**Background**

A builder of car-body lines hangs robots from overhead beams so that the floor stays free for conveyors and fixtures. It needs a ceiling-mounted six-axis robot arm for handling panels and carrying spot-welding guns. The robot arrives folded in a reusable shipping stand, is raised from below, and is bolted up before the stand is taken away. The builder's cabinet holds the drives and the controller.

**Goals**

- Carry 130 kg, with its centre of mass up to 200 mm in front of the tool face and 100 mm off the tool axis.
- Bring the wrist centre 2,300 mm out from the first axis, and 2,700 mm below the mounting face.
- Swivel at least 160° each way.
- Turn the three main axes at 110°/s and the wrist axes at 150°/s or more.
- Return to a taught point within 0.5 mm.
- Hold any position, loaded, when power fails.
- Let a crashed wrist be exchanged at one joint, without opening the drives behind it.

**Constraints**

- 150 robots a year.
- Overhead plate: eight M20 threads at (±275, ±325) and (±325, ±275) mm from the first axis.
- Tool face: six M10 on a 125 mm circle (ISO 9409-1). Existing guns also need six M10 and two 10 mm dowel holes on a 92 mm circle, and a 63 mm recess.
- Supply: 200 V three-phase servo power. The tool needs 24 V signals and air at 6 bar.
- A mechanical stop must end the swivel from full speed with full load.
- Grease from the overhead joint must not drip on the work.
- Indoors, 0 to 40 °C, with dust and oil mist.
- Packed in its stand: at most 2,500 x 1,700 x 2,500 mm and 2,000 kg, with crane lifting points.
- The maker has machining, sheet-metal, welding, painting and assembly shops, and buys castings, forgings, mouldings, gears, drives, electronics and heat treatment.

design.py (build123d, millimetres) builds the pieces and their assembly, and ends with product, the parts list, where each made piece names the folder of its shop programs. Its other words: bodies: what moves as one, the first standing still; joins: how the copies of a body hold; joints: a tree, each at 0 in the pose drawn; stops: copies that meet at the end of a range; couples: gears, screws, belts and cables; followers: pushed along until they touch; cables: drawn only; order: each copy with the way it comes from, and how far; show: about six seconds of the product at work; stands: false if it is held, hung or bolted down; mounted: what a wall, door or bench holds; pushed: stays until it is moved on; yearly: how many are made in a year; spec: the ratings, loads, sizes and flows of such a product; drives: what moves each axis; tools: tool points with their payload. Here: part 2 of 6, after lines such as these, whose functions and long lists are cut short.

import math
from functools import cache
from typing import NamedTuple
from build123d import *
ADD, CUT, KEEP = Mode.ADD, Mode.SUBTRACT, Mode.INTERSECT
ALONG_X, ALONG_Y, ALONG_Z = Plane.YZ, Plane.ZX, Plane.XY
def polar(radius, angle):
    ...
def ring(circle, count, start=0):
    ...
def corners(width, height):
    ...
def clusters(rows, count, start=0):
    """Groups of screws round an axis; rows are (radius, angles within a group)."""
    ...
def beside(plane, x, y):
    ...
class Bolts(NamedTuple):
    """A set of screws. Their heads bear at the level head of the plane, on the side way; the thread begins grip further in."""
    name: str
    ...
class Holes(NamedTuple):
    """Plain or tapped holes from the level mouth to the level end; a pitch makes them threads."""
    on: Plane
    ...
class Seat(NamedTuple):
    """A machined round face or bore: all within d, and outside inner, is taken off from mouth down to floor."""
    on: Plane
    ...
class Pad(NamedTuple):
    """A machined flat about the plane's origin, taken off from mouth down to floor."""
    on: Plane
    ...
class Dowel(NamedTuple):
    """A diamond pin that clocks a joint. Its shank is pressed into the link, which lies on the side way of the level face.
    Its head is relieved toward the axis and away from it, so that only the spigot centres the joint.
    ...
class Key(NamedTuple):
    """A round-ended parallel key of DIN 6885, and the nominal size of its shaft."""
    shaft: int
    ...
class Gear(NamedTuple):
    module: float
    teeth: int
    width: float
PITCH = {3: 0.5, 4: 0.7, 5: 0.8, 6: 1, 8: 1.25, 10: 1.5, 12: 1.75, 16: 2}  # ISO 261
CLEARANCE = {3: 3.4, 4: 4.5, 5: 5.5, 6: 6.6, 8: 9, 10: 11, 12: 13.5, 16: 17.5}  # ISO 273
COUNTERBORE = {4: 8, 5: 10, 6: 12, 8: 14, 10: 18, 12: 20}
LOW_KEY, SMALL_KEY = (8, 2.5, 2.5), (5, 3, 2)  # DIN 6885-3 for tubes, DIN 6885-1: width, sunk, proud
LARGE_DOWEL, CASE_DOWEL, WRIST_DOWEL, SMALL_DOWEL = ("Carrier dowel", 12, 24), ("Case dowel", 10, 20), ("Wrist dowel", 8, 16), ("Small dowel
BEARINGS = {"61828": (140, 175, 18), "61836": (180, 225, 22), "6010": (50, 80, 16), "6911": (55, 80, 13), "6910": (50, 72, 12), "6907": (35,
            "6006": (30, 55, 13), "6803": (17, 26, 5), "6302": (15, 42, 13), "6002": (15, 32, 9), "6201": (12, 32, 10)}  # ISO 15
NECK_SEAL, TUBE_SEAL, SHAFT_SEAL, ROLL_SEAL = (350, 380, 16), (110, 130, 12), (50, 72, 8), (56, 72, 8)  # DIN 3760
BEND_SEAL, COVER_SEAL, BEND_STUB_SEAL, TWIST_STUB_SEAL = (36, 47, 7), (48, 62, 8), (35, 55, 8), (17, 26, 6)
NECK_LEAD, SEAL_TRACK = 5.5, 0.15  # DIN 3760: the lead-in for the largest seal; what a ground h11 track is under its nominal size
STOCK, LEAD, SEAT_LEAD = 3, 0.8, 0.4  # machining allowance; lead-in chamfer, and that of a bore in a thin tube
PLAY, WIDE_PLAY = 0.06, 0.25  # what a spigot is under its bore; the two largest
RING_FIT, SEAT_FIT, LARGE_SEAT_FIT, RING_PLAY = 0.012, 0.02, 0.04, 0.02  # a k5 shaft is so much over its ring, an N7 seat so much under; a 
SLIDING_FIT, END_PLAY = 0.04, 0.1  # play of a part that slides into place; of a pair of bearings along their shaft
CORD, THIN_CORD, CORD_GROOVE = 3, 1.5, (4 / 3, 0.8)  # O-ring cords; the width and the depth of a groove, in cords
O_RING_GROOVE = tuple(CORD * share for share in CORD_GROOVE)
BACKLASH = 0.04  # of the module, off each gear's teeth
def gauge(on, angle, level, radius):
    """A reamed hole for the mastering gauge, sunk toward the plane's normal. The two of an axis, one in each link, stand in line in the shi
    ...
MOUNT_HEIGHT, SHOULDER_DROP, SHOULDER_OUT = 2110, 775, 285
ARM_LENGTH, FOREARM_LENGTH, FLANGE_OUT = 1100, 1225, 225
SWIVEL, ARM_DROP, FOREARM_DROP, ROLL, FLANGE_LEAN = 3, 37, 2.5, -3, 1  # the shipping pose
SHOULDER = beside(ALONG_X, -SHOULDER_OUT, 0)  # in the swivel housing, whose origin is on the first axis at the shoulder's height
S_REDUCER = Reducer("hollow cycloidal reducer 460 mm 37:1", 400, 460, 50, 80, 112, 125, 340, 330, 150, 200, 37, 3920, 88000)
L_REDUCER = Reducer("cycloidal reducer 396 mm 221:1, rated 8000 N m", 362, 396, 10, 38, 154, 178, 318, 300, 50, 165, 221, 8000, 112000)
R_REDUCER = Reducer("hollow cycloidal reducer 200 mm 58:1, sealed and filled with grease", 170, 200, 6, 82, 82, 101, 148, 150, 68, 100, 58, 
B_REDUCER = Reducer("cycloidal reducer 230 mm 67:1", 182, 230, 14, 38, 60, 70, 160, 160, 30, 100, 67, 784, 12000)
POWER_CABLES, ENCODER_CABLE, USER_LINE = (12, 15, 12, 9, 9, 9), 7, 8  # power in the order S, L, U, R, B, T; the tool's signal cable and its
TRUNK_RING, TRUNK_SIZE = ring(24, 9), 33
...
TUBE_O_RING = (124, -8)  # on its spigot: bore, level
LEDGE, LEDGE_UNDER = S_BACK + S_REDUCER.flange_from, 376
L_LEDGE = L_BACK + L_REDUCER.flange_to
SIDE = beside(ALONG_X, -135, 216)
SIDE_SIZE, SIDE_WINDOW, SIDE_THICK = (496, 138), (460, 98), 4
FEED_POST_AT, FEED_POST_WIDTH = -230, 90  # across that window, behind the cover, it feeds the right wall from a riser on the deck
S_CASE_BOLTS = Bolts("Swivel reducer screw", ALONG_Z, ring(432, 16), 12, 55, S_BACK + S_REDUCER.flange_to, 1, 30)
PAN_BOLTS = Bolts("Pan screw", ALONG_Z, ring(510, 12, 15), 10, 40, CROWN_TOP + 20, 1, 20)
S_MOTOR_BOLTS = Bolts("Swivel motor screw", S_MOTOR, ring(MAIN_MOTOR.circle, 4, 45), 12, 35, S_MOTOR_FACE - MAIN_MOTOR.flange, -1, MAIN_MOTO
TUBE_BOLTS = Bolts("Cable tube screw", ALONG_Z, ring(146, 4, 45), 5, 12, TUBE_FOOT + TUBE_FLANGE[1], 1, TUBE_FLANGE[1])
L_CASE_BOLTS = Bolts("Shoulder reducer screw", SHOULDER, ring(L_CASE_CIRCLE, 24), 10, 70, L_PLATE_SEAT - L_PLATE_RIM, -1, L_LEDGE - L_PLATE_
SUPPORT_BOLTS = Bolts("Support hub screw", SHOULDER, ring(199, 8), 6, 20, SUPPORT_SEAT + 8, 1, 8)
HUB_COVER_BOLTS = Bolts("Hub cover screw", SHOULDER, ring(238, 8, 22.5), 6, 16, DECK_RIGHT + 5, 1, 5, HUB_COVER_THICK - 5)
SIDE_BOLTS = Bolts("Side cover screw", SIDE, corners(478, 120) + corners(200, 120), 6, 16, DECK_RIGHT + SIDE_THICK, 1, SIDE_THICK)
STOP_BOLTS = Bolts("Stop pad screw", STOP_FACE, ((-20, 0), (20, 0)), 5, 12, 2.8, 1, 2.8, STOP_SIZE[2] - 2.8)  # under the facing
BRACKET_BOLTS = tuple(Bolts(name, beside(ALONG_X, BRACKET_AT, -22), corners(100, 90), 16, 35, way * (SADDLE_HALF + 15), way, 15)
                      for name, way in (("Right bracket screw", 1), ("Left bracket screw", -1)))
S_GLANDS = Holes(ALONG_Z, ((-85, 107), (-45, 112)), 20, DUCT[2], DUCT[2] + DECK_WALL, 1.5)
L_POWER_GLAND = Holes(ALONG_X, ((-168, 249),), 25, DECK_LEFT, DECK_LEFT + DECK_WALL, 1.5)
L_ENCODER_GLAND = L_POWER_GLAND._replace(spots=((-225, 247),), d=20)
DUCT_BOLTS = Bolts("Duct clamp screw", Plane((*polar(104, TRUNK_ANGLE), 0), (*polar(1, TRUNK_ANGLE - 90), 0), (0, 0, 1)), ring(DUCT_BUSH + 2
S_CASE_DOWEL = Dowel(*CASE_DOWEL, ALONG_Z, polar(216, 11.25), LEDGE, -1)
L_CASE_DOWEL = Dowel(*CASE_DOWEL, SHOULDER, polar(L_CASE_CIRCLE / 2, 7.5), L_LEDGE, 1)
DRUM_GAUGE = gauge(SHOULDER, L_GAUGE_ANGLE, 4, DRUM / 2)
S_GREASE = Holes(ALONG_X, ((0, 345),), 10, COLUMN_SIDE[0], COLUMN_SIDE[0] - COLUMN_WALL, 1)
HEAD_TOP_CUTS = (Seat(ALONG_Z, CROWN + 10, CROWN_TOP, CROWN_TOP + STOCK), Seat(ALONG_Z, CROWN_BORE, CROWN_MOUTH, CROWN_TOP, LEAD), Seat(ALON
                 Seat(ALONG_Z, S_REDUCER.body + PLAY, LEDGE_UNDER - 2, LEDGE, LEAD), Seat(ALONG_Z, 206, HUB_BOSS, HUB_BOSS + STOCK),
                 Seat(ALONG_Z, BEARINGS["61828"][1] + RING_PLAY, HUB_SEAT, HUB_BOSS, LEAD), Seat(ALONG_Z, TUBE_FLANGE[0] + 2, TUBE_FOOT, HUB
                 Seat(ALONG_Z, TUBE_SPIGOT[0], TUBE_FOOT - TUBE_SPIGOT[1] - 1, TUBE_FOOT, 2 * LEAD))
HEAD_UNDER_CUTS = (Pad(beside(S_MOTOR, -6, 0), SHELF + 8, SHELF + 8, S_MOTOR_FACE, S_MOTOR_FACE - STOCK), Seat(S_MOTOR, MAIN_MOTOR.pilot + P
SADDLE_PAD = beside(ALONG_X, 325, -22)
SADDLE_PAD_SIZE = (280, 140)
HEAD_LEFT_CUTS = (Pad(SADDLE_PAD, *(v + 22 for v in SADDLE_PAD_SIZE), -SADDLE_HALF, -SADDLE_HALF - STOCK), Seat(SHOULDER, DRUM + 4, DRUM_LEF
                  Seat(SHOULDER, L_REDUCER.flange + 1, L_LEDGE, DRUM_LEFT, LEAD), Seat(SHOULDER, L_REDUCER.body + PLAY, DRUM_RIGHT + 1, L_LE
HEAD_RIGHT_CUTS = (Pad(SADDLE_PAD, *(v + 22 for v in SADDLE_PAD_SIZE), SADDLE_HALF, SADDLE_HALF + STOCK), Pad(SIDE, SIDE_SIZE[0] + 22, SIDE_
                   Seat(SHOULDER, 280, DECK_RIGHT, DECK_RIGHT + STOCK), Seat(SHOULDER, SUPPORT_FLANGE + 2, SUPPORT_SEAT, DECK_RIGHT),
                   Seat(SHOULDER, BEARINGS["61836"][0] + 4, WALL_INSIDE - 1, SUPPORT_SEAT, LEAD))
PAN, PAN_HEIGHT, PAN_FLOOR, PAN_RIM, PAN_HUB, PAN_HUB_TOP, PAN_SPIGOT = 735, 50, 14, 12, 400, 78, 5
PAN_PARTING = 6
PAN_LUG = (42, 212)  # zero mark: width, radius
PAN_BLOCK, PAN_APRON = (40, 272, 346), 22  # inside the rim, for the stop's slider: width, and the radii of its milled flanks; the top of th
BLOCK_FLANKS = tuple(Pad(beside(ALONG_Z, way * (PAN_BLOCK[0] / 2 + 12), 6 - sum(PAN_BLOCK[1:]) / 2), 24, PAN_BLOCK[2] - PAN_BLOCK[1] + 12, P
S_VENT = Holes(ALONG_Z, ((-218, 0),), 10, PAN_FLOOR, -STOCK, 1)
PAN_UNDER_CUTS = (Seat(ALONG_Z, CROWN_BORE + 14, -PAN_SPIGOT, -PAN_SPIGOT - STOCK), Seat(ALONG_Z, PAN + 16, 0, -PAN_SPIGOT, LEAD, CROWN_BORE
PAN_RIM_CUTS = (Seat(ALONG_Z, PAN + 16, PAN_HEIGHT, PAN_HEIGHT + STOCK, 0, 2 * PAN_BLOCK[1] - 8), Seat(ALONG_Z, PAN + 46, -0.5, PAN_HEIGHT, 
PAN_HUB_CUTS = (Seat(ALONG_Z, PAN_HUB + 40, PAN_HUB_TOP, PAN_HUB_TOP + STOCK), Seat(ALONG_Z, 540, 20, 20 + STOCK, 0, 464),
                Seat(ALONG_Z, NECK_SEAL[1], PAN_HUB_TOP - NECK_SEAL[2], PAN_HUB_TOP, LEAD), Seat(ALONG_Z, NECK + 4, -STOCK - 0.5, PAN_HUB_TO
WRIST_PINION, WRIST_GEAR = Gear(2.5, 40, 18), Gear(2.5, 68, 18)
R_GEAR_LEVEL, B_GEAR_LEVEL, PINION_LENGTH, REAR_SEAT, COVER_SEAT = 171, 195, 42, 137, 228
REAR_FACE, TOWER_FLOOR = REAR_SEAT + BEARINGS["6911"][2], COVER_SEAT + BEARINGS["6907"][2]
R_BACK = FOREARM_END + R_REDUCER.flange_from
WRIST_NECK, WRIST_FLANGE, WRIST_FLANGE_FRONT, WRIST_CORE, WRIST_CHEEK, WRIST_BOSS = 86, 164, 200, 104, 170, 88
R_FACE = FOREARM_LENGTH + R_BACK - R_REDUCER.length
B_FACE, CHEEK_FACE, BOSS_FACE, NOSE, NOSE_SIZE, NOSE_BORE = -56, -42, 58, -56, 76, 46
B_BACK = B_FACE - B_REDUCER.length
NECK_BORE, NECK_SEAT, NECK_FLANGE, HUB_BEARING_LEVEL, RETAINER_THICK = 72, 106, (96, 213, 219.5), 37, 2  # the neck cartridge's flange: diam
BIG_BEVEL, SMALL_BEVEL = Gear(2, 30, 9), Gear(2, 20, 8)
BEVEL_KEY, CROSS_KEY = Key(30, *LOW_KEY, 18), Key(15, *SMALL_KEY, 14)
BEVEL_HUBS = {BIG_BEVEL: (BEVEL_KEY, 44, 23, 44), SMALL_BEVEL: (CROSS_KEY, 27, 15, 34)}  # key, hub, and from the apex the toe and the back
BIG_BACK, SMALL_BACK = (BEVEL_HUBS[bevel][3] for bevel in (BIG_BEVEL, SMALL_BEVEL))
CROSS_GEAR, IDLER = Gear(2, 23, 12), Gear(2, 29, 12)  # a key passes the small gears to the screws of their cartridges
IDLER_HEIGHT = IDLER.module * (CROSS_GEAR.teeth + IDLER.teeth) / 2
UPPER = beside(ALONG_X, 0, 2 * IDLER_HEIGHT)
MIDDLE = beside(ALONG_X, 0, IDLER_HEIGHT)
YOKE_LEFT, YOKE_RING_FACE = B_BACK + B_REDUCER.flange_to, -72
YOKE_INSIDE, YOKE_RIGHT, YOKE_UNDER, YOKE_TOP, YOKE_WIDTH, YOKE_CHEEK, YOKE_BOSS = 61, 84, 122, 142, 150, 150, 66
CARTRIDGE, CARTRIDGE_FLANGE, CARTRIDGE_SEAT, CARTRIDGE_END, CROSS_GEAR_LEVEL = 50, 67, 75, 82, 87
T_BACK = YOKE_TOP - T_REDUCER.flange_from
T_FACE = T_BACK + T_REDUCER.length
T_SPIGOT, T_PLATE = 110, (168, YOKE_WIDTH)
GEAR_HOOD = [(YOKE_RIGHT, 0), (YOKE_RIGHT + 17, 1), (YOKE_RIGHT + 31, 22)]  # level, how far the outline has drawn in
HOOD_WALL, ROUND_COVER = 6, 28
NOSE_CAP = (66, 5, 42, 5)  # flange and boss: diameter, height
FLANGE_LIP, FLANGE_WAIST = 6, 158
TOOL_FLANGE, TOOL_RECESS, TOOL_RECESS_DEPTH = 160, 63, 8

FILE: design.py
B_CASE_SPOTS, RING_SEAT = ring(206, 12, 15), Seat(ALONG_X, 222, YOKE_RING_FACE, YOKE_RING_FACE + STOCK, 0, B_REDUCER.body - 2 * STOCK)  # faced through the ring's bore
B_CASE_BOLTS = Bolts("Bend reducer screw", ALONG_X, B_CASE_SPOTS[1:2] + B_CASE_SPOTS[4:-1], 8, 55, YOKE_RING_FACE, 1, YOKE_RING_FACE - B_BACK - B_REDUCER.flange_from)
COVER_FACE = B_BACK + B_REDUCER.flange_from - ROUND_COVER
B_TOP_BOLTS = Bolts("Top bend reducer screw", ALONG_X, B_CASE_SPOTS[2:4], 8, 55, COVER_FACE + 9, -1, YOKE_LEFT - COVER_FACE - 9, 9)  # the two behind the bridge go in from the cover's side
T_CASE_BOLTS = Bolts("Twist reducer screw", ALONG_Z, corners(140, 122), 12, 25, YOKE_TOP + 10, 1, 10)
FLANGE_BOLTS = Bolts("Flange screw", ALONG_Z, clusters(((66, (-10, 10)),), 6, 30), 6, 20, FLANGE_OUT - 7, 1, FLANGE_OUT - 7 - T_FACE, 7)
NOSE_BOLTS = Bolts("Nose cap screw", ALONG_Y, ring(56, 4, 45), 4, 12, NOSE - NOSE_CAP[1], -1, NOSE_CAP[1])
CARTRIDGE_BOLTS = Bolts("Cartridge screw", ALONG_X, tuple((a, b + z) for z in (0, 2 * IDLER_HEIGHT) for a, b in ring(58.5, 4, 45)), 4, 12, CARTRIDGE_END, 1, CARTRIDGE_END - CARTRIDGE_SEAT)
IDLER_BOLTS = Bolts("Idler screw", MIDDLE, ((0, 0),), 6, 30, CROSS_GEAR_LEVEL + 15, 1, CROSS_GEAR_LEVEL + 15 - YOKE_RIGHT + 5)
HOOD_BOLTS = Bolts("Hood screw", ALONG_X, tuple(polar(65, a) for a in (165, 215, 270, 325, 15)) + ((-56, 75), (56, 75), (-46, 128), (46, 128)), 6, 25, YOKE_RIGHT + 14, 1, 14, 19)
HOOD_POCKETS = tuple(Holes(ALONG_X, spots, d, HOOD_BOLTS.head + HOOD_BOLTS.sunk, HOOD_BOLTS.head) for spots, d in ((HOOD_BOLTS.spots[:-2], 24), (HOOD_BOLTS.spots[-2:], 18)))
HOOD_GREASE = Holes(ALONG_X, ((0, -28), (0, 80)), 10, GEAR_HOOD[-1][0], GEAR_HOOD[-1][0] - HOOD_WALL, 1)
NECK_CARTRIDGE_BOLTS = Bolts("Neck cartridge screw", ALONG_Y, ring(84, 4), 4, 12, NECK_FLANGE[2], 1, NECK_FLANGE[2] - NECK_FLANGE[1])
T_GREASE = Holes(beside(ALONG_Y, 2 * IDLER_HEIGHT, 22), ((0, 0),), 10, YOKE_BOSS / 2 + 2, CARTRIDGE / 2 - 3, 1)  # behind the head's boss, into the twist reducer's bevel room
FLANGE_RELIEF = (52, 2)  # under the flange: it leads that grease from the reducer's middle to the plug
T_VENT = Holes(ALONG_Z, (polar(18, 230),), 10, FLANGE_OUT - TOOL_RECESS_DEPTH, T_FACE + FLANGE_RELIEF[1], 1)
R_CARRIER_DOWEL = Dowel(*WRIST_DOWEL, ALONG_Y, polar(62, 0), R_FACE, -1)
B_CARRIER_DOWEL = Dowel(*WRIST_DOWEL, ALONG_X, polar(70, 0), B_FACE, 1)
B_CASE_DOWEL = Dowel(*WRIST_DOWEL, ALONG_X, polar(103, 0), YOKE_LEFT, 1)
T_CASE_DOWEL = Dowel(*SMALL_DOWEL, ALONG_Z, (77, -45), YOKE_TOP, -1)
T_CARRIER_DOWEL = Dowel(*WRIST_DOWEL, ALONG_Z, polar(46, 0), T_FACE, 1)
BODY_GAUGES = (gauge(ALONG_Y, 90 - ROLL, R_FACE - 10, WRIST_FLANGE / 2), gauge(ALONG_X, 270 + FLANGE_LEAN, B_FACE + 6, WRIST_CHEEK / 2))
YOKE_GAUGES = (gauge(ALONG_X, 270, YOKE_LEFT + 8, B_REDUCER.flange / 2), gauge(ALONG_Z, 90, YOKE_TOP - 10, YOKE_WIDTH / 2))
FLANGE_GAUGE = gauge(ALONG_Z, 90, FLANGE_OUT - 11, FLANGE_WAIST / 2)
B_VENT = Holes(ALONG_Z, ((8, 0),), 10, -WRIST_CORE / 2 - 0.5, -24, 1)
BODY_BACK_CUTS = (Seat(ALONG_Y, WRIST_FLANGE + 6, R_FACE + RECESS, R_FACE + RECESS + STOCK), Seat(ALONG_Y, R_REDUCER.face + PLAY, R_FACE, R_FACE + RECESS, LEAD),
                  Seat(ALONG_Y, NECK_FLANGE[0] + 1, NECK_FLANGE[1], R_FACE), Seat(ALONG_Y, NECK_BORE, NECK_SEAT, NECK_FLANGE[1], LEAD))
NECK_WAY = Seat(ALONG_Y, 66, 18, NECK_SEAT)  # round the cartridge's nose and its bevel gear, cut in the set-up of its seat
NOSE_STEP = RETAINER_THICK + END_PLAY - SMALL_BACK
BODY_NOSE_CUTS = (Seat(ALONG_Y, 72, NOSE, NOSE - STOCK), Seat(ALONG_Y, NOSE_BORE, NOSE_STEP, NOSE, LEAD), Seat(ALONG_Y, 43.4, -22, NOSE_STEP))
BODY_LEFT_CUTS = (Seat(ALONG_X, WRIST_CHEEK + 6, B_FACE - RECESS, B_FACE - RECESS - STOCK), Seat(ALONG_X, B_REDUCER.face + PLAY, B_FACE, B_FACE - RECESS, LEAD))
BODY_RIGHT_CUTS = (Seat(ALONG_X, WRIST_BOSS + 6, BOSS_FACE, BOSS_FACE + STOCK), Seat(ALONG_X, BEARINGS["6910"][1] - SEAT_FIT, HUB_BEARING_LEVEL, BOSS_FACE, LEAD),
                   Seat(ALONG_X, 65, HUB_BEARING_LEVEL - 2, HUB_BEARING_LEVEL))
YOKE_TOP_CUTS = (Pad(beside(ALONG_Z, 4, 0), 214, 176, YOKE_TOP, YOKE_TOP + STOCK), Seat(ALONG_Z, T_SPIGOT + PLAY, T_BACK - 1, YOKE_TOP, LEAD), Seat(ALONG_Z, 48, 2 * IDLER_HEIGHT + 9, T_BACK - 1))
YOKE_LEFT_CUTS = (Pad(beside(ALONG_X, 0, 15), 260, 290, YOKE_LEFT, YOKE_LEFT - STOCK), Seat(ALONG_X, B_REDUCER.body + PLAY, YOKE_RING_FACE + 1, YOKE_LEFT, LEAD))
YOKE_RIGHT_CUTS = (Pad(beside(ALONG_X, 0, 30), 190, 254, YOKE_RIGHT, YOKE_RIGHT + STOCK), *(Seat(on, CARTRIDGE_FLANGE + 1, CARTRIDGE_SEAT, YOKE_RIGHT) for on in (ALONG_X, UPPER)),
                   Seat(ALONG_X, CARTRIDGE, YOKE_INSIDE - 1, CARTRIDGE_SEAT, LEAD), Seat(UPPER, CARTRIDGE, 9, CARTRIDGE_SEAT, LEAD), Seat(MIDDLE, 12, YOKE_RIGHT - 5, YOKE_RIGHT, 0.5))
HOOD_CUTS = (Pad(beside(ALONG_X, 0, 30), 190, 254, YOKE_RIGHT, YOKE_RIGHT - STOCK),)


class Shaft(NamedTuple):
    """Bright bar or tube, from the level start. Each step runs to a level; keys are given by their middles, ground bores by size, from and to; a spline is the last step."""
    bar: int
    bore: float
    start: float
    steps: tuple
    keys: tuple
    seats: tuple = ()
    spline: Gear = None
    grooves: tuple = ()  # diameter, from, to


class Sleeve(NamedTuple):
    """Slides on a stub's spline at its start, and is pressed and keyed on a shaft from the level shaft_from to its end."""
    outside: float
    start: float
    stub_end: float
    shaft_from: float
    end: float
    spline: Gear
    key: Key


# The three drive shafts run in one another on sealed ball bearings, and a lip seal closes each gap between them. Each is located at the elbow and floats in front.
# There each drives through a sliding involute spline of 20 degrees, as in JIS D 2001, packed with molybdenum grease. Behind the teeth a land centres it, and an O-ring on the land keeps the grease in.
# The two inner ones end in sleeves that slide onto the wrist's own stubs, so that the wrist comes off at its flange
# The long shafts take no relief for the hob, so their splines are pieces of their own, pressed on over keys
ROLL_SPLINE, BEND_SPLINE, TWIST_SPLINE = Gear(1, 70, 20), Gear(0.8, 40, 22), Gear(0.8, 18, 18)
SPLINE_RELIEF, SPLINE_LAND, SPLINE_RING_IN, ROLL_LAND = 11, 12, 5, 73  # lengths; the O-ring lies so far in from the relief; a diameter
ROLL_KEY, BEND_KEY, SLEEVE_KEY, TWIST_KEY = Key(55, *LOW_KEY, 36), Key(35, *LOW_KEY, 18), Key(35, 6, 2.5, 1.5, 18), Key(17, *SMALL_KEY, 14)
SLEEVE_FIT = 0.03  # a sleeve is so tight on its shaft and so free on its stub's land. The bearings are warmed to slide along the shafts' ends to their seats
BAR_EDGE = 1  # chamfer of a bar's ends, before they are ground
# Levels in the wrist's frame, but the roll shaft's in the elbow housing's
STUB_BEARING_LEVEL, BEND_STUB_END, TWIST_STUB_END, TUBE_BEARING_LEVEL, TWIST_BEARING_LEVELS = 200, 272, 315, 548, (259, 490, 1311)
R_SHAFT_FROM, R_SHAFT_TO, B_SHAFT_FROM, B_SHAFT_TO = R_BACK + 6, R_GEAR_LEVEL + WRIST_GEAR.width + 1, 348, FOREARM_LENGTH + TOWER_FLOOR
T_SHAFT_FROM, T_SHAFT_TO = TWIST_STUB_END + 4, FOREARM_LENGTH + 270
BEND_SLEEVE = Sleeve(45, R_FACE + 1, BEND_STUB_END, B_SHAFT_FROM, B_SHAFT_FROM + 33, BEND_SPLINE, SLEEVE_KEY)
TWIST_SLEEVE = Sleeve(28, BEND_STUB_END + 2, TWIST_STUB_END, T_SHAFT_FROM, T_SHAFT_FROM + 26, TWIST_SPLINE, TWIST_KEY)
ROLL_SPLINE_LENGTH = ROLL_SPLINE.width + SPLINE_RELIEF + SPLINE_LAND
R_SHAFT = Shaft(56, 46.6, R_SHAFT_FROM, ((55 + RING_FIT, R_SHAFT_FROM + ROLL_SPLINE_LENGTH), (56, REAR_SEAT - 24), (56 - SEAL_TRACK, REAR_SEAT), (55 + RING_FIT, R_SHAFT_TO)),
                ((ROLL_KEY, R_SHAFT_FROM + 22), (ROLL_KEY, R_GEAR_LEVEL - 2)),
                ((47 + RING_PLAY, R_SHAFT_FROM, TUBE_BEARING_LEVEL + 10 - FOREARM_LENGTH), (BEND_SEAL[1], R_SHAFT_TO - BEND_SEAL[2], R_SHAFT_TO)))
B_SHAFT = Shaft(36, 25.6, B_SHAFT_FROM, ((35, TUBE_BEARING_LEVEL - 2), (35 + RING_FIT, TUBE_BEARING_LEVEL + BEARINGS["6807"][2]), (36, FOREARM_LENGTH + R_GEAR_LEVEL),
                                         (36 - SEAL_TRACK, FOREARM_LENGTH + B_GEAR_LEVEL), (35 + RING_FIT, B_SHAFT_TO)),
                ((SLEEVE_KEY, BEND_SLEEVE.end - 16), (BEND_KEY, FOREARM_LENGTH + B_GEAR_LEVEL + 16)),
                ((26 + RING_PLAY, B_SHAFT_FROM, TWIST_BEARING_LEVELS[1] + 7), (26 + RING_PLAY, TWIST_BEARING_LEVELS[2] - 2, B_SHAFT_TO)))
T_SHAFT = Shaft(18, 0, T_SHAFT_FROM, ((17, TWIST_BEARING_LEVELS[1] - 2), (17 + RING_FIT, TWIST_BEARING_LEVELS[1] + BEARINGS["6803"][2]), (18, TWIST_BEARING_LEVELS[2]),
                                      (17 + RING_FIT, TWIST_BEARING_LEVELS[2] + 7), (17, T_SHAFT_TO)), ((TWIST_KEY, T_SHAFT_FROM + 13), (TWIST_KEY, T_SHAFT_TO - 15)))


def tip_diameter(gear):
    return gear.module * (gear.teeth + 2)


def splined_end(sleeve):
    """The last two steps of the stub that goes into a sleeve: its land and its spline."""
    return (sleeve.key.shaft - 2 * SLEEVE_FIT, sleeve.stub_end - sleeve.spline.width - SPLINE_RELIEF), (tip_diameter(sleeve.spline), sleeve.stub_end)


B_STUB = Shaft(38, 20, BEVEL_HUBS[BIG_BEVEL][2], ((30 + RING_FIT, BIG_BACK + BEARINGS["6006"][2]), (38, STUB_BEARING_LEVEL), (35 + RING_FIT, R_FACE - 1), *splined_end(BEND_SLEEVE)),
               ((BEVEL_KEY, 33.5),), ((26 + RING_PLAY, TWIST_BEARING_LEVELS[0] - 1, BEND_STUB_END),), BEND_SPLINE)
T_STUB = Shaft(18, 0, -SMALL_BACK - 10, ((15 + RING_FIT, -BEVEL_HUBS[SMALL_BEVEL][2]), (18, TWIST_BEARING_LEVELS[0]), (17 + RING_FIT, TWIST_SLEEVE.start - 1), *splined_end(TWIST_SLEEVE)),
               ((CROSS_KEY, -24.5),), (), TWIST_SPLINE)
CROSS_BODY = (SMALL_BACK + BEARINGS["6302"][2], CARTRIDGE_END - BEARINGS["6302"][2])
CROSS_GEAR_FACE = CROSS_GEAR_LEVEL + CROSS_GEAR.width
CIRCLIP, CIRCLIP_GROOVE = (1, 2.2, 3.6, 1.7), (14.3, 1.1)  # DIN 471, holds a twist gear on its shaft: thickness, back, lug, eye; its groove's diameter and width
CROSS_SHAFT = Shaft(20, 0, BEVEL_HUBS[SMALL_BEVEL][2], ((15 + RING_FIT, CROSS_BODY[0]), (20, CROSS_BODY[1]), (15 + RING_FIT, CROSS_GEAR_FACE + 3)),
                    ((CROSS_KEY, 24.5), (CROSS_KEY, CARTRIDGE_END + 8.5)), grooves=((CIRCLIP_GROOVE[0], CROSS_GEAR_FACE, CROSS_GEAR_FACE + CIRCLIP_GROOVE[1]),))

# Shipping stand
STAND_INSIDE, STAND_FRONT, STAND_BACK, BEAM_TOP = 565, -550, 1280, 1105
BEAM, BEAM_WALL = (75, 180), 8
POST, SIDE_RAIL, CROSS_RAIL, BOX_SECTION_WALL, BOX_SECTION_CORNER = (75, 200), (60, 120), (75, 100), 4, 8
FOOT_PLATE, CAP_THICK, END_PLATE, GUSSET = (100, 230, 10), 12, (200, 260, 10), (110, 120, 8)
SIDE_RAIL_LEVEL, CROSS_RAIL_LEVEL, END_PLATE_LEVEL, CROSS_RAIL_IN = 145, 92, 165, 45
POST_X, POST_Y, STAND_MIDDLE = STAND_INSIDE + POST[0] / 2, (STAND_BACK - STAND_FRONT - POST[1]) / 2, (STAND_FRONT + STAND_BACK) / 2
POST_TOP = BEAM_TOP - BEAM[1] - CAP_THICK
FRAME_HOLES = corners(100, 180)
LIFT_BAR, LIFT_BAR_OUT, LIFT_BAR_CHAMFER, LIFT_EYE, LIFT_EYE_IN = (400, 100, 45), 155, 22, 26, 45
LIFT_SCREWS, LIFT_SCREWS_IN = corners(170, 62), 132
CAP_SCREWS = ((10, -60), (10, 60))
SHACKLE_BOW, SHACKLE_PIN, SHACKLE_JAW, SHACKLE_EYE, SHACKLE_LENGTH = 22, 25, 50, 54, 160
SHACKLE_SPAN, SHACKLE_TAIL, SHACKLE_NUT, COTTER, COTTER_OUT = SHACKLE_JAW + 2 * SHACKLE_BOW, 28, 16, 5, 21
BRACKET_OUT, BRACKET_FRONT, BRACKET_BACK, BRACKET_PLATE, BRACKET_WALL, BRACKET_HEIGHT = 735, 170, 480, 12, 15, 270
# The robot's weight hangs in front of the brackets, so two bolts go through the tail of each, into nuts that are welded under the beam's flange
HOLD_DOWN_OUT, HOLD_DOWN_ROWS, HOLD_DOWN_LENGTH, LOCK_WASHER, WELD_NUT, TAIL_WIDTH, TAIL_END = 36, (505, 545), 40, 3.4, 13, 110, 575
BRACKET_RIBS, LOW_RIB, HIGH_RIB, FORK_HOLE = (190, 385, 455), (183, 112), (262, 14), (72, 100, 124)  # ribs: height, flat top; hole: out, up, across


# Features. Each works on the BuildPart that is open.

def outline(points, on=Plane.XY):
    """A closed sketch through (x, y) or (x, y, corner radius)."""
    flat = [Vector(p[0], p[1]) for p in points]
    ends = []
    for k, p in enumerate(points):
        here, radius = flat[k], p[2] if len(p) > 2 else 0
        back, ahead = (flat[k - 1] - here).normalized(), (flat[(k + 1) % len(flat)] - here).normalized()
        half = math.acos(max(-1, min(1, back.dot(ahead)))) / 2
        run = radius / math.tan(half)
        ends.append((here + back * run, here + (back + ahead).normalized() * (radius / math.sin(half) - radius) if radius else None, here + ahead * run))
    with BuildSketch(on) as sketch:
        with BuildLine():
            for k, (start, middle, end) in enumerate(ends):
                if middle is not None:
                    ThreePointArc(start, middle, end)
                Line(end, ends[(k + 1) % len(ends)][0])
        make_face()
    return sketch.sketch


def oblong(width, height, radius=0):
    return [(x, y, radius) for x, y in corners(width, height)]


def turned(profile, on=ALONG_Z, mode=ADD):
    """Revolves (diameter, level[, corner radius]) about the plane's normal."""
    revolve(outline([(p[0] / 2, *p[1:]) for p in profile], Plane(on.origin, on.x_dir, -on.y_dir)), Axis(on.origin, on.z_dir), mode=mode)


def rod(d, start, end, on=ALONG_Z, mode=ADD, edge=0, bore=0):
    turned([(bore, start), (d, start, edge), (d, end, edge), (bore, end)], on, mode)


def prism(shape, start, end, on=ALONG_Z, mode=ADD, edge=0, bevel=0, taper=0):
    """Extrudes an outline, or a sketch drawn on XY, between two levels; edge rounds the rims of both ends, bevel chamfers them."""
    sketch = on.offset(start) * (outline(shape) if isinstance(shape, list) else shape)
    with BuildPart() as solid:
        extrude(sketch, abs(end - start), on.z_dir * math.copysign(1, end - start), taper=taper)
        if edge or bevel:
            rims = solid.edges().group_by(Axis(on.origin, on.z_dir))
            fillet(rims[0] + rims[-1], edge) if edge else chamfer(rims[0] + rims[-1], bevel)
    add(solid.part, mode=mode)


def block(x0, x1, y0, y1, z0, z1, edge=0, mode=ADD):
    with BuildPart() as solid:
        with Locations(((x0 + x1) / 2, (y0 + y1) / 2, (z0 + z1) / 2)):
            Box(abs(x1 - x0), abs(y1 - y0), abs(z1 - z0))
        if edge:
            fillet(solid.edges(), edge)
    add(solid.part, mode=mode)


def hexagon(flats, start, end, mode=ADD):
    prism(list(ring(flats / math.cos(math.pi / 6), 6)), start, end, mode=mode)


def place(on, level, way=1, turn=0, spot=(0, 0)):
    """Where a piece stands whose z lies along the plane's normal (way 1) or against it."""
    return on.location * Pos(*spot, level) * Rot(0, 0, turn) * Rot(0 if way > 0 else 180, 0, 0)


def clear(bolts):
    """The clearance holes of a set of screws."""
    return Holes(bolts.on, bolts.spots, CLEARANCE[bolts.size], bolts.head, bolts.head - bolts.way * bolts.grip)


def sunk(bolts):
    """Their counterbores."""
    return Holes(bolts.on, bolts.spots, COUNTERBORE[bolts.size], bolts.head + bolts.way * bolts.sunk, bolts.head)

def tapped(bolts, through=0):
    """Their threads: blind, two pitches past the tip, or through a wall so thick."""
    mouth, pitch = bolts.head - bolts.way * bolts.grip, PITCH[bolts.size]
    return Holes(bolts.on, bolts.spots, bolts.size, mouth, mouth - bolts.way * (through or bolts.length - bolts.grip + 2 * pitch), pitch, not through)


def reamed(pin):
    """The blind hole that holds a dowel."""
    return Holes(pin.on, (pin.spot,), pin.d, pin.face, pin.face + pin.way * (pin.deep + 1), 0, True)


def moved(holes, on, by=0):
    """The same holes in a piece that is drawn about another plane, its levels by lower."""
    return holes._replace(on=on, mouth=holes.mouth - by, end=holes.end - by)


def tap_drill(holes):
    return round(holes.d - holes.pitch + 0.001, 1) if holes.d < 14 else holes.d - holes.pitch


def drill(*sets):
    """Blind holes end in the drill's point; under a blind thread the drill goes three pitches on."""
    tools = []
    for holes in sets:
        depth, core = abs(holes.mouth - holes.end), tap_drill(holes)
        profile = [(0, 0), (holes.d, 0), (holes.d, -depth)]
        if holes.blind:
            depth += 3 * holes.pitch
            profile += [(core, -abs(holes.mouth - holes.end)), (core, -depth)] if holes.pitch else []
            depth += core / 2 * math.tan(math.radians(31))
        with BuildPart() as tool:
            turned(profile + [(0, -depth)])
        tools += [place(holes.on, holes.mouth, holes.mouth - holes.end, spot=spot) * tool.part for spot in holes.spots]
    add(tools, mode=CUT)


def machine(*cuts):
    for cut in cuts:
        if isinstance(cut, Pad):
            prism(oblong(cut.width, cut.height, 10), cut.floor, cut.mouth, cut.on, CUT)
            continue
        brink = cut.mouth - math.copysign(cut.lead, cut.mouth - cut.floor)
        outer = [(cut.d, brink), (cut.d + 2 * cut.lead, cut.mouth)] if cut.lead and not cut.inner else [(cut.d, cut.mouth)]
        inner = [(cut.inner - 2 * cut.lead, cut.mouth), (cut.inner, brink)] if cut.lead and cut.inner else [(cut.inner, cut.mouth)]
        turned([(cut.inner, cut.floor), (cut.d, cut.floor), *outer, *inner], cut.on, CUT)


def keyway(key, start, end):
    """In a hub about z, on the side of +x."""
    block(0, key.shaft / 2 + key.proud + 0.3, -key.width / 2, key.width / 2, start, end, mode=CUT)


def key_shape(key, level, mode=ADD):
    """A key on the +x side of a shaft about z, or its seat."""
    with BuildSketch(ALONG_X.offset(key.shaft / 2 - key.sunk)) as sketch:
        with Locations((0, level)):
            SlotOverall(key.length, key.width, rotation=90)
    extrude(sketch.sketch, key.sunk + key.proud, mode=mode)


def half_tooth(module, teeth, radius, backlash=BACKLASH):
    """Half the angle of a 20 degree involute tooth at that radius."""
    involute = lambda a: math.tan(a) - a
    pressure, base = math.radians(20), module * teeth / 2 * math.cos(math.radians(20))
    return math.degrees((math.pi / 2 - backlash) / teeth + involute(pressure) - involute(math.acos(min(1, base / radius))))


def toothed(gear, under=1.25, over=1, backlash=BACKLASH):
    """A toothed face on XY, its teeth so many modules under and over the pitch circle; a tooth stands on +x."""
    pitch = gear.module * gear.teeth / 2
    root, tip = pitch - under * gear.module, pitch + over * gear.module
    foot = max(root, pitch * math.cos(math.radians(20)))
    flank = lambda r, side, k: Vector(*polar(r, 360 * k / gear.teeth + side * half_tooth(gear.module, gear.teeth, r, backlash)))
    edges = []
    for k in range(gear.teeth):
        for side in (-1, 1):
            edges.append(Edge.make_three_point_arc(flank(foot, side, k), flank((foot + tip) / 2, side, k), flank(tip, side, k)))
            if foot > root:
                edges.append(Edge.make_line(flank(root, side, k), flank(foot, side, k)))
        edges += [Edge.make_line(flank(tip, -1, k), flank(tip, 1, k)), Edge.make_line(flank(root, 1, k), flank(root, -1, k + 1))]
    return Face(Wire(edges))


def teeth(gear):
    extrude(toothed(gear), gear.width, (0, 0, 1), clean=False)


def spline_teeth(spline, start):
    """Cuts the gaps of a spline into a shaft about z."""
    with BuildPart() as gaps:
        rod(tip_diameter(spline) + 2, start - 1, start + spline.width + 1)
        extrude(Pos(0, 0, start - 1) * toothed(spline, over=1.1), spline.width + 2, (0, 0, 1), mode=CUT)
    add(gaps.part, mode=CUT)


def spline_hole(spline):
    """The section of its broach, which takes a skin off the bore as well."""
    return toothed(spline, 1, 1.25, 0)


def spline_bore(spline):
    return round(spline.module * (spline.teeth - 2) - 0.4, 1)


def spline_relief(spline, start):
    return round(spline.module * (spline.teeth - 2.5) - 0.3, 1), start, start + SPLINE_RELIEF


def cord_groove(bore, level, cord):
    """For an O-ring on a spigot that slides into that bore: diameter, from, to."""
    width, depth = (cord * share for share in CORD_GROOVE)
    return round(bore - 2 * depth, 1), level - width / 2, level + width / 2


def grooves(*sizes):
    """Each, (diameter, from, to), is cut into the outside of a piece about z."""
    for d, start, end in sizes:
        rod(d + 20, start, end, mode=CUT, bore=d)


def hobbed(gear, profile):
    """The turned blank, with its teeth in place of its rim."""
    core = gear.module * (gear.teeth - 3.5)
    teeth(gear)
    rod(core - 1, -1, gear.width + 1, mode=CUT)
    turned([(min(d, core), z) for d, z in profile])


def meshed(driver, turn, gear, toward):
    """The angle at which a gear that lies toward that angle from its driver stands in mesh."""
    return toward + 180 + 180 / gear.teeth - (turn - toward) * driver.teeth / gear.teeth


# Base

def box_rear(wall):
    """The wide rear part of the connector box, or with a wall the room in it"""
    (start, end), floor, inside = BOX_CHIN, BOX_FLOOR - BOX_WALL, BOX_WALL * (wall > 0)
    under = PANEL.origin.Z - PANEL_SIZE[0] / 2 + wall
    with BuildPart() as rear:
        prism(oblong(*(v - 2 * wall for v in PANEL_SIZE), 8), BOX_STEP + inside, BOX_BACK + STOCK + wall, PANEL)
        prism([(0, floor + inside), (start + inside / 2, floor + inside), (end + inside / 2, under), (end + inside / 2, BOX_UNDER), (0, BOX_UNDER)], -BOX_WIDTH, BOX_WIDTH, ALONG_X, CUT)
    return rear.part


@cache
def base_casting():
    half = LOBE + [(x, -y, r) for x, y, r in reversed(LOBE)]
    with BuildPart() as base:
        prism(half + [(-x, -y, r) for x, y, r in half], -PLATE, STOCK + 10, edge=7)
        block(-400, 400, -400, 400, STOCK, 20, mode=CUT)
        turned([(0, -PLATE + 4), (570, -PLATE + 4), (570, -PLATE), *BOWL[2:], (NECK - 1, NECK_TOP, 3), (NECK - 1, NECK_LAND), (NECK + 2 * STOCK, NECK_LAND - 4),
                (NECK + 2 * STOCK, CARRIER_FACE - RECESS - STOCK), (0, CARRIER_FACE - RECESS - STOCK)])
        with BuildPart():  # connector box, hollowed in front to pass the pan's hub, and under its floor for the stop
            block(-BOX_WIDTH / 2, BOX_WIDTH / 2, BOX_FRONT, BOX_END, BOX_UNDER, -12, 12)
            rod(BOX_CLEAR, BOX_UNDER - 1, -110, mode=CUT)
            with BuildPart(mode=CUT):
                block(-STOP_SPAN / 2, STOP_SPAN / 2, BOX_FRONT, BOX_BACK, BOX_UNDER - 20, BOX_FLOOR - BOX_WALL, 6)
                rod(BOX_ROUND, BOX_UNDER - 20, 0, mode=CUT)
            prism(oblong(STOP_TRACK.width - 10, STOP_TRACK.height - 6, 10), STOP_TRACK.mouth, BOX_FLOOR, STOP_TRACK.on)
            rod(STOP_ROD - 2 * STOCK, STOP_SPAN / 2 - 1, BOX_WIDTH, STOP_LINE, CUT)
            rod(STOP_ROD - 2 * STOCK, 1 - STOP_SPAN / 2, -BOX_WIDTH, STOP_LINE, CUT)
        add(box_rear(0))
        prism(oblong(*HATCH_SIZE, 8), HATCH_FACE - STOCK, HATCH_FACE + 8, HATCH)
        start, end, height, proud = DATUM_PAD
        for side in (1, -1):
            block(-start, -end + 4, side * (-LOBE[1][1] - 10), side * (-LOBE[1][1] + proud), -height, -2, 1.5)
        block(LOBE[3][0] - 10, LOBE[3][0] + proud, start, end - 4, -height, -2, 1.5)
        width, proud, start, end = ZERO_TICK
        block(-width / 2, width / 2, 4 - NECK / 2, 0.5 - NECK / 2 - proud, start, end)
        turned(BASE_ROOM, mode=CUT)
        foot, mouth = GROOVE_WIDTH / 2, GROOVE_WIDTH / 2 + 2 * GROOVE_DEPTH * GROOVE_SLOPE
        prism([(-foot, -GROOVE_DEPTH, 4), (foot, -GROOVE_DEPTH, 4), (mouth, GROOVE_DEPTH), (-mouth, GROOVE_DEPTH)], 0, 400, Plane.XZ, CUT)
        with BuildPart(mode=CUT):
            block(-BOX_WIDTH / 2 + 28, BOX_WIDTH / 2 - 28, BOX_FRONT + BOX_WALL, BOX_STEP - 4, BOX_FLOOR, BOX_CEILING, 8)
            block(-BOX_WIDTH / 2 + 44, BOX_WIDTH / 2 - 44, BOX_STEP - 30, BOX_CHIN[0] + 5, BOX_FLOOR, BOX_CEILING, 8)
            add(box_rear(PANEL_RIM))
            prism(oblong(*HATCH_OPENING, 6), HATCH_FACE - 10, BOX_FLOOR, HATCH)
            rod(BOX_ROUND, BOX_UNDER, 0, mode=CUT)
            rod(26, BOX_STEP, EARTH_FACE + STOCK, EARTH_PAD, CUT)
        block(-80, 80, 150, 320, WINDOW_FLOOR, -30, 12, CUT)  # the harness's window
    return base.part


BASE_HOLES = (FOOT_HOLES, JACK_HOLES, DOWEL_HOLES, SWITCH_HOLE, clear(NECK_BOLTS), *(tapped(b) for b in (PANEL_BOLTS, HATCH_BOLTS, HARNESS_BOLTS, EARTH_BOLTS, SITE_EARTH_BOLTS)))


@cache
def make_base():
    with BuildPart() as base:
        add(base_casting())
        machine(*BASE_TOP_CUTS, *BASE_NECK_CUTS, *BASE_BOX_CUTS, *BASE_BACK_CUTS, *ROD_SEATS[0], *ROD_SEATS[1])
        drill(*BASE_HOLES, reamed(S_CARRIER_DOWEL))
    return base.part


STOP_ROD_PROFILE = [(0, -ROD_END), (STOP_ROD - 3, -ROD_END), (STOP_ROD, ROD_LEAD - ROD_END), (STOP_ROD, ROD_END - ROD_LEAD), (STOP_ROD - 3, ROD_END), (0, ROD_END)]
STOP_ROD_THREADS = tuple(moved(tapped(b), ALONG_Z) for b in KEEPER_BOLTS)


def make_stop_rod():
    with BuildPart() as bar:
        turned(STOP_ROD_PROFILE)
        drill(*STOP_ROD_THREADS)
    return bar.part


# The origin lies on the rod, which runs along x
SLIDER_TOP, SLIDER_UNDER = STOP_ROOF - SLIDER_GAP - STOP_LINE.origin.Z, BOX_UNDER - STOP_LINE.origin.Z
DOG_OUTLINE = SLIDER_DOG + [(-x, y, r) for x, y, r in reversed(SLIDER_DOG)]
SLIDER_BORE = Seat(ALONG_X, STOP_ROD + STOP_PLAY, -SLIDER[0] / 2, SLIDER[0] / 2 - CRUSH_SEAT[1], LEAD)
TUBE_SEATS = tuple(Seat(ALONG_X, CRUSH_SEAT[0], way * (SLIDER[0] / 2 - CRUSH_SEAT[1]), way * SLIDER[0] / 2, LEAD) for way in (1, -1))
SLIDER_GROOVES = tuple(Seat(ALONG_X, STOP_ROD + 2 * O_RING_GROOVE[1], x - O_RING_GROOVE[0] / 2, x + O_RING_GROOVE[0] / 2) for x in (SLIDER_O_RING[1], -SLIDER_O_RING[1]))


def make_stop_slider():
    with BuildPart() as slider:
        prism(oblong(*SLIDER), SLIDER_UNDER, SLIDER_TOP)
        prism(DOG_OUTLINE, -DOG_DROP, SLIDER_UNDER)
        machine(*TUBE_SEATS, SLIDER_BORE, *SLIDER_GROOVES)
    return slider.part


# z = 0 on the slider's end
CRUSH_BORE, CRUSH_SPIGOT = CRUSH_TUBE[0] - 2 * CRUSH_TUBE[1], CRUSH_SEAT[0] + CRUSH_FIT
CRUSH_PROFILE = [(CRUSH_BORE, -CRUSH_SEAT[1]), (CRUSH_SEAT[0] - 1, -CRUSH_SEAT[1]), (CRUSH_SPIGOT, 0.5 - CRUSH_SEAT[1]),
                 (CRUSH_SPIGOT, CRUSH_TUBE[2] - CRUSH_BEVEL[1]), (CRUSH_BEVEL[0], CRUSH_TUBE[2]), (CRUSH_BORE, CRUSH_TUBE[2])]


@cache
def make_crush_tube():
    with BuildPart() as tube:
        turned(CRUSH_PROFILE)
    return tube.part


def bush_outline(size, top=0):
    """Round above and flat below, about the middle of the round; top lowers the round."""
    with BuildSketch() as sketch:
        with BuildLine():
            ThreePointArc((size / 2, -top), (0, size / 2 - top), (-size / 2, -top))
            Polyline((size / 2, -top), (size / 2, -size / 2), (-size / 2, -size / 2), (-size / 2, -top))
        make_face()
    return sketch.sketch


def harness_bush(size, holes):
    """Each hole, (x, y, diameter), is a snug fit; the saddle closes it onto its cable."""
    with BuildPart() as bush:
        prism(bush_outline(size), 0, BUSH_THICK)
        drill(*(Holes(ALONG_Z, ((x, y),), d + 0.2, BUSH_THICK, 0) for x, y, d in holes))
    return bush.part


def make_base_bush():
    beside_trunk = [(BUSH_SHIFT - across, up, d) for k in (0, 1) for (across, up), d in zip(LAY[k], (POWER_CABLES[k], ENCODER_CABLE))]
    return harness_bush(BASE_BUSH, [(BUSH_SHIFT, 0, TRUNK_SIZE), *beside_trunk])


def make_duct_bush():
    return harness_bush(DUCT_BUSH, [(0, 0, TRUNK_SIZE)])


PANEL_THREADS = (moved(tapped(INLET_BOLTS, PANEL_THICK), ALONG_Z, BOX_BACK), *(Holes(ALONG_Z, (spot,), d, PANEL_THICK, 0, 1.5) for spot, d in zip(USER_AT, USER_THREADS)))


@cache
def make_connector_plate():
    with BuildPart() as plate:
        prism(oblong(*PANEL_SIZE, 8), 0, PANEL_THICK)
        for y in INLETS:
            prism(oblong(*INLET_CUTOUT, 2), 0, PANEL_THICK, beside(ALONG_Z, 0, y), CUT)
        drill(moved(clear(PANEL_BOLTS), ALONG_Z, BOX_BACK), *PANEL_THREADS)
    return plate.part


STANDOFF, HATCH_UNDER = 4.2, HATCH_FACE - PANEL_THICK
STANDOFF_HOLES = Holes(ALONG_Z, BOARD_BOLTS.spots, STANDOFF, PANEL_THICK, 0)
BATTERY_THREADS = moved(tapped(BATTERY_BOLTS, PANEL_THICK), ALONG_Z, HATCH_UNDER)


def make_battery_hatch():
    with BuildPart() as hatch:
        prism(oblong(*HATCH_SIZE, 8), 0, PANEL_THICK)
        drill(moved(clear(HATCH_BOLTS), ALONG_Z, HATCH_UNDER), STANDOFF_HOLES, BATTERY_THREADS)
    return hatch.part


@cache
def make_battery_board():
    with BuildPart() as board:
        prism(oblong(*BOARD_SIZE), 0, BOARD_THICK)
        drill(Holes(ALONG_Z, BOARD_SCREWS, 3.2, BOARD_THICK, 0))
    return board.part


# Swivel housing

def column_plan(inset=0):
    """Round on the left, squared off on the right."""
    radius, (side, half) = COLUMN / 2 - inset, COLUMN_SIDE
    touch = math.degrees(math.atan2(half, side) + math.acos(COLUMN / 2 / math.hypot(side, half)))
    corner = (side - inset, half - inset * math.tan(math.radians(touch / 2)))
    with BuildSketch() as plan:
        with BuildLine():
            ThreePointArc(polar(radius, touch), (-radius, 0), polar(radius, -touch))
            Polyline(polar(radius, -touch), (corner[0], -corner[1]), corner, polar(radius, touch))
        make_face()
        fillet(plan.vertices().group_by(Axis.X)[-1], 10)
    return plan.sketch


def column_pockets(grown=0):
    floor, width, start, end = POCKET
    with BuildPart() as pocket:
        block(floor - grown, floor + 120, -width / 2 - grown, width / 2 + grown, start - grown, end + grown, 7 + grown / 2)
    with PolarLocations(0, 4, 45):
        add(pocket.part, mode=CUT)


def arch(half, shoulder, waist, neck):
    side = [(half, -140), (half, shoulder, 12), (waist, neck, 12), (waist, 320)]
    return side + [(-x, *rest) for x, *rest in reversed(side)]


@cache
def swivel_housing_casting():
    front, back, floor = DUCT
    motor_x, motor_y = S_MOTOR.origin.X, S_MOTOR.origin.Y
    with BuildPart() as housing:
        prism(column_plan(), COLUMN_FOOT + 3, COLUMN_TOP, edge=5)
        column_pockets()
        rod(CROWN, COLUMN_TOP - 5, CROWN_TOP + STOCK)
        block(DECK_LEFT, DECK_RIGHT - 2, DECK_FRONT, DECK_BACK + 10, DECK_UNDER, DECK_TOP, 10)
        with BuildPart():
            prism(column_plan(-COLUMN_BLEND + 2), DECK_TOP - 5, DECK_TOP + COLUMN_BLEND - 2)
            prism(column_plan(-4 * COLUMN_BLEND) - column_plan(0.1), DECK_TOP - 0.1, DECK_TOP + 3 * COLUMN_BLEND, mode=CUT, edge=COLUMN_BLEND)
            block(DECK_LEFT + 12, DECK_RIGHT, DECK_FRONT, DECK_BACK - 12, DECK_UNDER, CROWN_TOP, mode=KEEP)
        block(*MARK_PAD[:4], DECK_TOP - 8, DECK_TOP + MARK_PAD[4], 3)
        block(*MARK_PAD[:2], MARK_PAD[3] - 4, 15 - COLUMN / 2, DECK_TOP - 8, DECK_TOP + MARK_PAD[4] + MARK_STEP, 3)
        width, proud, start, end = COLUMN_BOSS
        block(COLUMN_SIDE[0] - 8, COLUMN_SIDE[0] + proud, -width / 2, width / 2, start, end, 3)
        block(COLUMN_SIDE[0] - 12, COLUMN_SIDE[0] + COLUMN_RIB[1], -COLUMN_RIB[0] / 2, COLUMN_RIB[0] / 2, end - 8, CROWN_TOP - 1, 2)
        # shoulder drum, its wall and the stop lug
        prism([(DECK_FRONT, 240), (DECK_FRONT, 60), (-120, 0), (front + 20, 150), (front + 20, 240)], DECK_LEFT, DRUM_RIGHT - 4, ALONG_X, edge=10)
        turned([(0, DRUM_LEFT - STOCK), (DRUM, DRUM_LEFT - STOCK), (DRUM, DRUM_RIGHT - DRUM_LIP, 20), (DRUM - 9, DRUM_RIGHT - 3), (DRUM - 16, DRUM_RIGHT), (0, DRUM_RIGHT)], SHOULDER)
        prism(STOP_LUG, LUG_LEFT, LUG_RIGHT, ALONG_X, edge=2.5)
        # right wall, down to the octagon round the support hub
        prism([(WALL_NECK, 230), (WALL_NECK, 168, 6), (WALL_INSIDE, 142, 6), (WALL_INSIDE, 60), (DECK_RIGHT - 2, 60), (DECK_RIGHT - 2, 230)], -DECK_FRONT, SHOULDER_OUT - OCTAGON / 2 + 8, Plane.XZ)
        block(WALL_INSIDE - 8, DECK_RIGHT - 2, DECK_FRONT + 20, back, floor - 2, 240, 6)
        prism([(-200, 150), (-200, -20), (-165, -20, 10), (20, 150)], WALL_INSIDE + 4, DECK_RIGHT - 6, ALONG_X)
        prism([(*p, 10) for p in ring(OCTAGON / math.cos(math.pi / 8), 8, 22.5)], WALL_INSIDE - 1, DECK_RIGHT + STOCK, SHOULDER, edge=2)
        prism(oblong(*SIDE_SIZE, 10), DECK_RIGHT - 20, DECK_RIGHT + STOCK, SIDE)
        rod(WALL_BEAD[0], WALL_INSIDE + 1, DECK_RIGHT - 3, beside(ALONG_X, DECK_FRONT + 2, WALL_BEAD[1]), edge=3)
        # cable duct and the cup under the first axis
        block(DECK_LEFT, WALL_INSIDE + 10, front, back, floor, 240, 10)
        turned([(0, CUP_FLOOR), (CUP - 20, CUP_FLOOR), (CUP, CUP_FLOOR + 10), (CUP, 200), (0, 200)])
        # saddle for the shipping brackets
        with BuildPart():
            prism(SADDLE, -SADDLE_HALF + 2, SADDLE_HALF - 2, ALONG_X, edge=6)
            prism(arch(SADDLE_HALF + 4, 48, SADDLE_WAIST, 120), -600, -100, Plane.XZ, KEEP)
            prism(oblong(*SADDLE_PAD_SIZE, 10), -SADDLE_HALF - STOCK, SADDLE_HALF + STOCK, SADDLE_PAD)
            with BuildPart(mode=CUT):
                prism([(140, -120), (140, SADDLE_WEB), (179, SADDLE_WEB), (166, 130), (166, DECK_TOP - SADDLE_WALL, 8), (198, DECK_TOP - SADDLE_WALL, 8), (480 - SADDLE_WALL, 170, 8),
                       (480 - SADDLE_WALL, 110), (500, 110), (500, -120)], -SADDLE_HALF, SADDLE_HALF, ALONG_X)
                prism(arch(SADDLE_HALF - SADDLE_CHEEK, 58, SADDLE_WAIST - SADDLE_WALL, 112), -600, -100, Plane.XZ, KEEP)
                with BuildPart(mode=CUT):  # feed ribs
                    block(-SADDLE_HALF, SADDLE_HALF, BRACKET_AT - FEED_RIB[0] / 2, BRACKET_AT + FEED_RIB[0] / 2, 0, DECK_TOP)
                    prism(arch(SADDLE_HALF - SADDLE_CHEEK, FEED_RIB_SLOPE[0], SADDLE_WAIST - FEED_RIB[1], FEED_RIB_SLOPE[1]), -600, -100, Plane.XZ, CUT)
        # shelf of the swivel motor, with the bulge over its pinion
        prism(oblong(SHELF, SHELF, 14), S_MOTOR_FACE - STOCK, SHELF_TOP, S_MOTOR)
        turned([(0, SHELF_TOP - 2), (150, SHELF_TOP - 2), (132, 372, 14), (0, 378)], S_MOTOR)
        for y in (motor_y - 62, motor_y + 62):
            prism([(motor_x - 72, SHELF_TOP - 2), (motor_x - 20, 390), (motor_x, 390), (motor_x, SHELF_TOP - 2)], -y - 6, -y + 6, Plane.XZ)
        with BuildPart(mode=CUT):  # gear chamber
            prism(column_plan(COLUMN_WALL), CHAMBER_FLOOR, LEDGE_UNDER, bevel=4)
            column_pockets(14)
            rod(204, CHAMBER_FLOOR - 1, HUB_BOSS + STOCK, mode=CUT)
            prism(oblong(SHELF, SHELF, 14), CHAMBER_FLOOR - 1, HUB_BOSS - 1, S_MOTOR, CUT)
        turned([(0, 240), (116, 240), (116, TUBE_FOOT + STOCK), (156, TUBE_FOOT + STOCK), (156, HUB_SEAT + STOCK), (166, HUB_SEAT + STOCK), (166, 330), (S_REDUCER.body - 2 * STOCK, 330), (S_REDUCER.body - 2 * STOCK, LEDGE + STOCK),
                (CROWN_BORE - 4, LEDGE + STOCK), (CROWN_BORE + 1, 440), (CROWN_BORE + 1, CROWN_MOUTH), (CROWN_BORE - 2 * STOCK, CROWN_MOUTH + 4), (CROWN_BORE - 2 * STOCK, 520), (0, 520)], mode=CUT)
        turned([(0, 250), (108, 250), (108, 350), (98, 355), (0, 355)], S_MOTOR, CUT)
        with BuildPart(mode=CUT):  # the harness's rooms
            block(DECK_LEFT + DECK_WALL, DECK_RIGHT - 22, DECK_FRONT + DECK_WALL + 5, back - DECK_WALL, DECK_UNDER + DECK_WALL, CHAMBER_FLOOR - 13, 6)
            block(DECK_LEFT + DECK_WALL, DECK_RIGHT - 22, front + DECK_WALL, back - DECK_WALL, floor + DECK_WALL, 250, 6)
            turned([(0, CUP_FLOOR + DECK_WALL), (CUP - 2 * DECK_WALL - 10, CUP_FLOOR + DECK_WALL), (CUP - 2 * DECK_WALL, CUP_FLOOR + DECK_WALL + 5), (CUP - 2 * DECK_WALL, 200), (0, 200)])
            prism(oblong(*SIDE_WINDOW, 12), WALL_INSIDE + 4, DECK_RIGHT + 20, SIDE)
            block(WALL_NECK, DECK_RIGHT - 2, FEED_POST_AT - FEED_POST_WIDTH / 2, FEED_POST_AT + FEED_POST_WIDTH / 2, floor, DECK_TOP, 6, CUT)
            turned([(116, TUBE_FOOT - TUBE_SPIGOT[1] - 5), (160, TUBE_FOOT - TUBE_SPIGOT[1] - 5), (190, 260), (190, 270), (116, 270)], mode=CUT)
            prism([(-350, 245), (-350, 200, 6), (-410, 166, 20), (-452, 124, 8), (-476, 144, 8), (-400, 226, 10)], LUG_LEFT + 20, LUG_RIGHT - 20, ALONG_X)  # cores out the stop lug
            with BuildPart():  # cores out the wall behind the drum
                prism([(-250, 240), (-130, 20), (front + 4, 154), (front + 24, 160), (front + 24, 240)], DECK_LEFT + DECK_WALL + 1, DRUM_RIGHT - 20, ALONG_X)
                rod(DRUM + 16, DECK_LEFT, DRUM_RIGHT, SHOULDER, CUT)
        turned([(0, DRUM_LEFT - 10), (L_REDUCER.flange - 2 * STOCK, DRUM_LEFT - 10), (L_REDUCER.flange - 2 * STOCK, L_LEDGE - STOCK),
                (L_REDUCER.body - 2 * STOCK, L_LEDGE - STOCK), (L_REDUCER.body - 2 * STOCK, DRUM_RIGHT + 5), (0, DRUM_RIGHT + 5)], SHOULDER, CUT)
        rod(BEARINGS["61836"][0] - 2, WALL_NECK - 5, DECK_RIGHT + 10, SHOULDER, CUT)
    return housing.part

HEAD_HOLES = (tapped(S_CASE_BOLTS), tapped(PAN_BOLTS), tapped(S_MOTOR_BOLTS), tapped(TUBE_BOLTS), tapped(L_CASE_BOLTS), tapped(SUPPORT_BOLTS), tapped(HUB_COVER_BOLTS),
              tapped(SIDE_BOLTS), tapped(STOP_BOLTS), *(tapped(b, SADDLE_CHEEK) for b in BRACKET_BOLTS), S_GLANDS, L_POWER_GLAND, L_ENCODER_GLAND, S_GREASE, clear(DUCT_BOLTS))
HEAD_REAMED = (reamed(S_CASE_DOWEL), reamed(L_CASE_DOWEL), DRUM_GAUGE)


@cache
def make_swivel_housing():
    with BuildPart() as housing:
        add(swivel_housing_casting())
        machine(*HEAD_TOP_CUTS, *HEAD_UNDER_CUTS, *HEAD_LEFT_CUTS, *HEAD_RIGHT_CUTS)
        drill(*HEAD_HOLES, *HEAD_REAMED)
    return housing.part


@cache
def drip_pan_casting():
    rim, hub, land = PAN + 2 * STOCK, PAN_HUB_TOP + STOCK, 20 + STOCK
    with BuildPart() as pan:
        turned([(NECK - 8, PAN_PARTING), (NECK - 7, -STOCK), (456, -STOCK), (457, -PAN_SPIGOT - STOCK), (CROWN_BORE + 6, -PAN_SPIGOT - STOCK), (CROWN_BORE + 7, -STOCK), (rim - 0.5, -STOCK), (rim, PAN_PARTING), (rim - 2, PAN_HEIGHT + STOCK),
                (PAN - 2 * PAN_RIM, PAN_HEIGHT + STOCK), (PAN - 2 * PAN_RIM - 3, PAN_FLOOR, 6), (540, PAN_FLOOR, 3), (534, land), (486, land), (480, PAN_FLOOR, 3),
                (PAN_HUB + 4, PAN_FLOOR, 6), (PAN_HUB, hub), (NECK - 3, hub)])
        width, radius = PAN_LUG
        prism(oblong(width, 22, 4), PAN_FLOOR - 2, hub, beside(ALONG_Z, 0, -radius + 11), taper=1.5)
        width, inner, _ = PAN_BLOCK
        prism([(-60, 10 - inner, 8), (-90, 20 - PAN / 2, 8), (0, 6 - PAN / 2), (90, 20 - PAN / 2, 8), (60, 10 - inner, 8)], PAN_FLOOR - 2, PAN_APRON, taper=3)
        prism(oblong(width + 2 * STOCK, PAN / 2 - 3 - inner, 5), PAN_FLOOR - 2, PAN_HEIGHT + STOCK, beside(ALONG_Z, 0, 1.5 - (PAN / 2 + inner) / 2), taper=1.5)
    return pan.part


PAN_HOLES = moved(clear(PAN_BOLTS), ALONG_Z, CROWN_TOP)


@cache
def make_drip_pan():
    with BuildPart() as pan:
        add(drip_pan_casting())
        machine(*PAN_UNDER_CUTS, *PAN_RIM_CUTS, *BLOCK_FLANKS, *PAN_HUB_CUTS)
        drill(PAN_HOLES, S_VENT)
    return pan.part


# z = 0 under its flange
TUBE_LENGTH, TRACK_FROM, TRACK = TUBE_TOP - TUBE_FOOT, TUBE_TRACK - TUBE_FOOT, TUBE_SEAL[0] - SEAL_TRACK
CABLE_TUBE = [(TUBE_BORE + 10, -TUBE_SPIGOT[1]), (TUBE_SPIGOT[0] - 2, -TUBE_SPIGOT[1]), (TUBE_SPIGOT[0] - PLAY, 1 - TUBE_SPIGOT[1]), (TUBE_SPIGOT[0] - PLAY, 0), (TUBE_FLANGE[0], 0), TUBE_FLANGE,
              (TUBE_SEAL[0], TUBE_FLANGE[1]), (TUBE_SEAL[0], TRACK_FROM), (TRACK, TRACK_FROM), (TRACK, TUBE_LENGTH - 7), (TUBE_SEAL[0] - NECK_LEAD, TUBE_LENGTH),
              (TUBE_BORE + 3, TUBE_LENGTH), (TUBE_BORE, TUBE_LENGTH - 3), (TUBE_BORE, 8 - TUBE_SPIGOT[1])]
TUBE_GROOVE, TUBE_HOLES = cord_groove(TUBE_SPIGOT[0], TUBE_O_RING[1], CORD), moved(clear(TUBE_BOLTS), ALONG_Z, TUBE_FOOT)


@cache
def make_cable_tube():
    with BuildPart() as tube:
        turned(CABLE_TUBE)
        grooves(TUBE_GROOVE)
        drill(TUBE_HOLES)
    return tube.part


HUB_DROP = S_GEAR_LEVEL - HUB_SEAT
S_GEAR_SEAT = BEARINGS["61828"][0] + RING_FIT
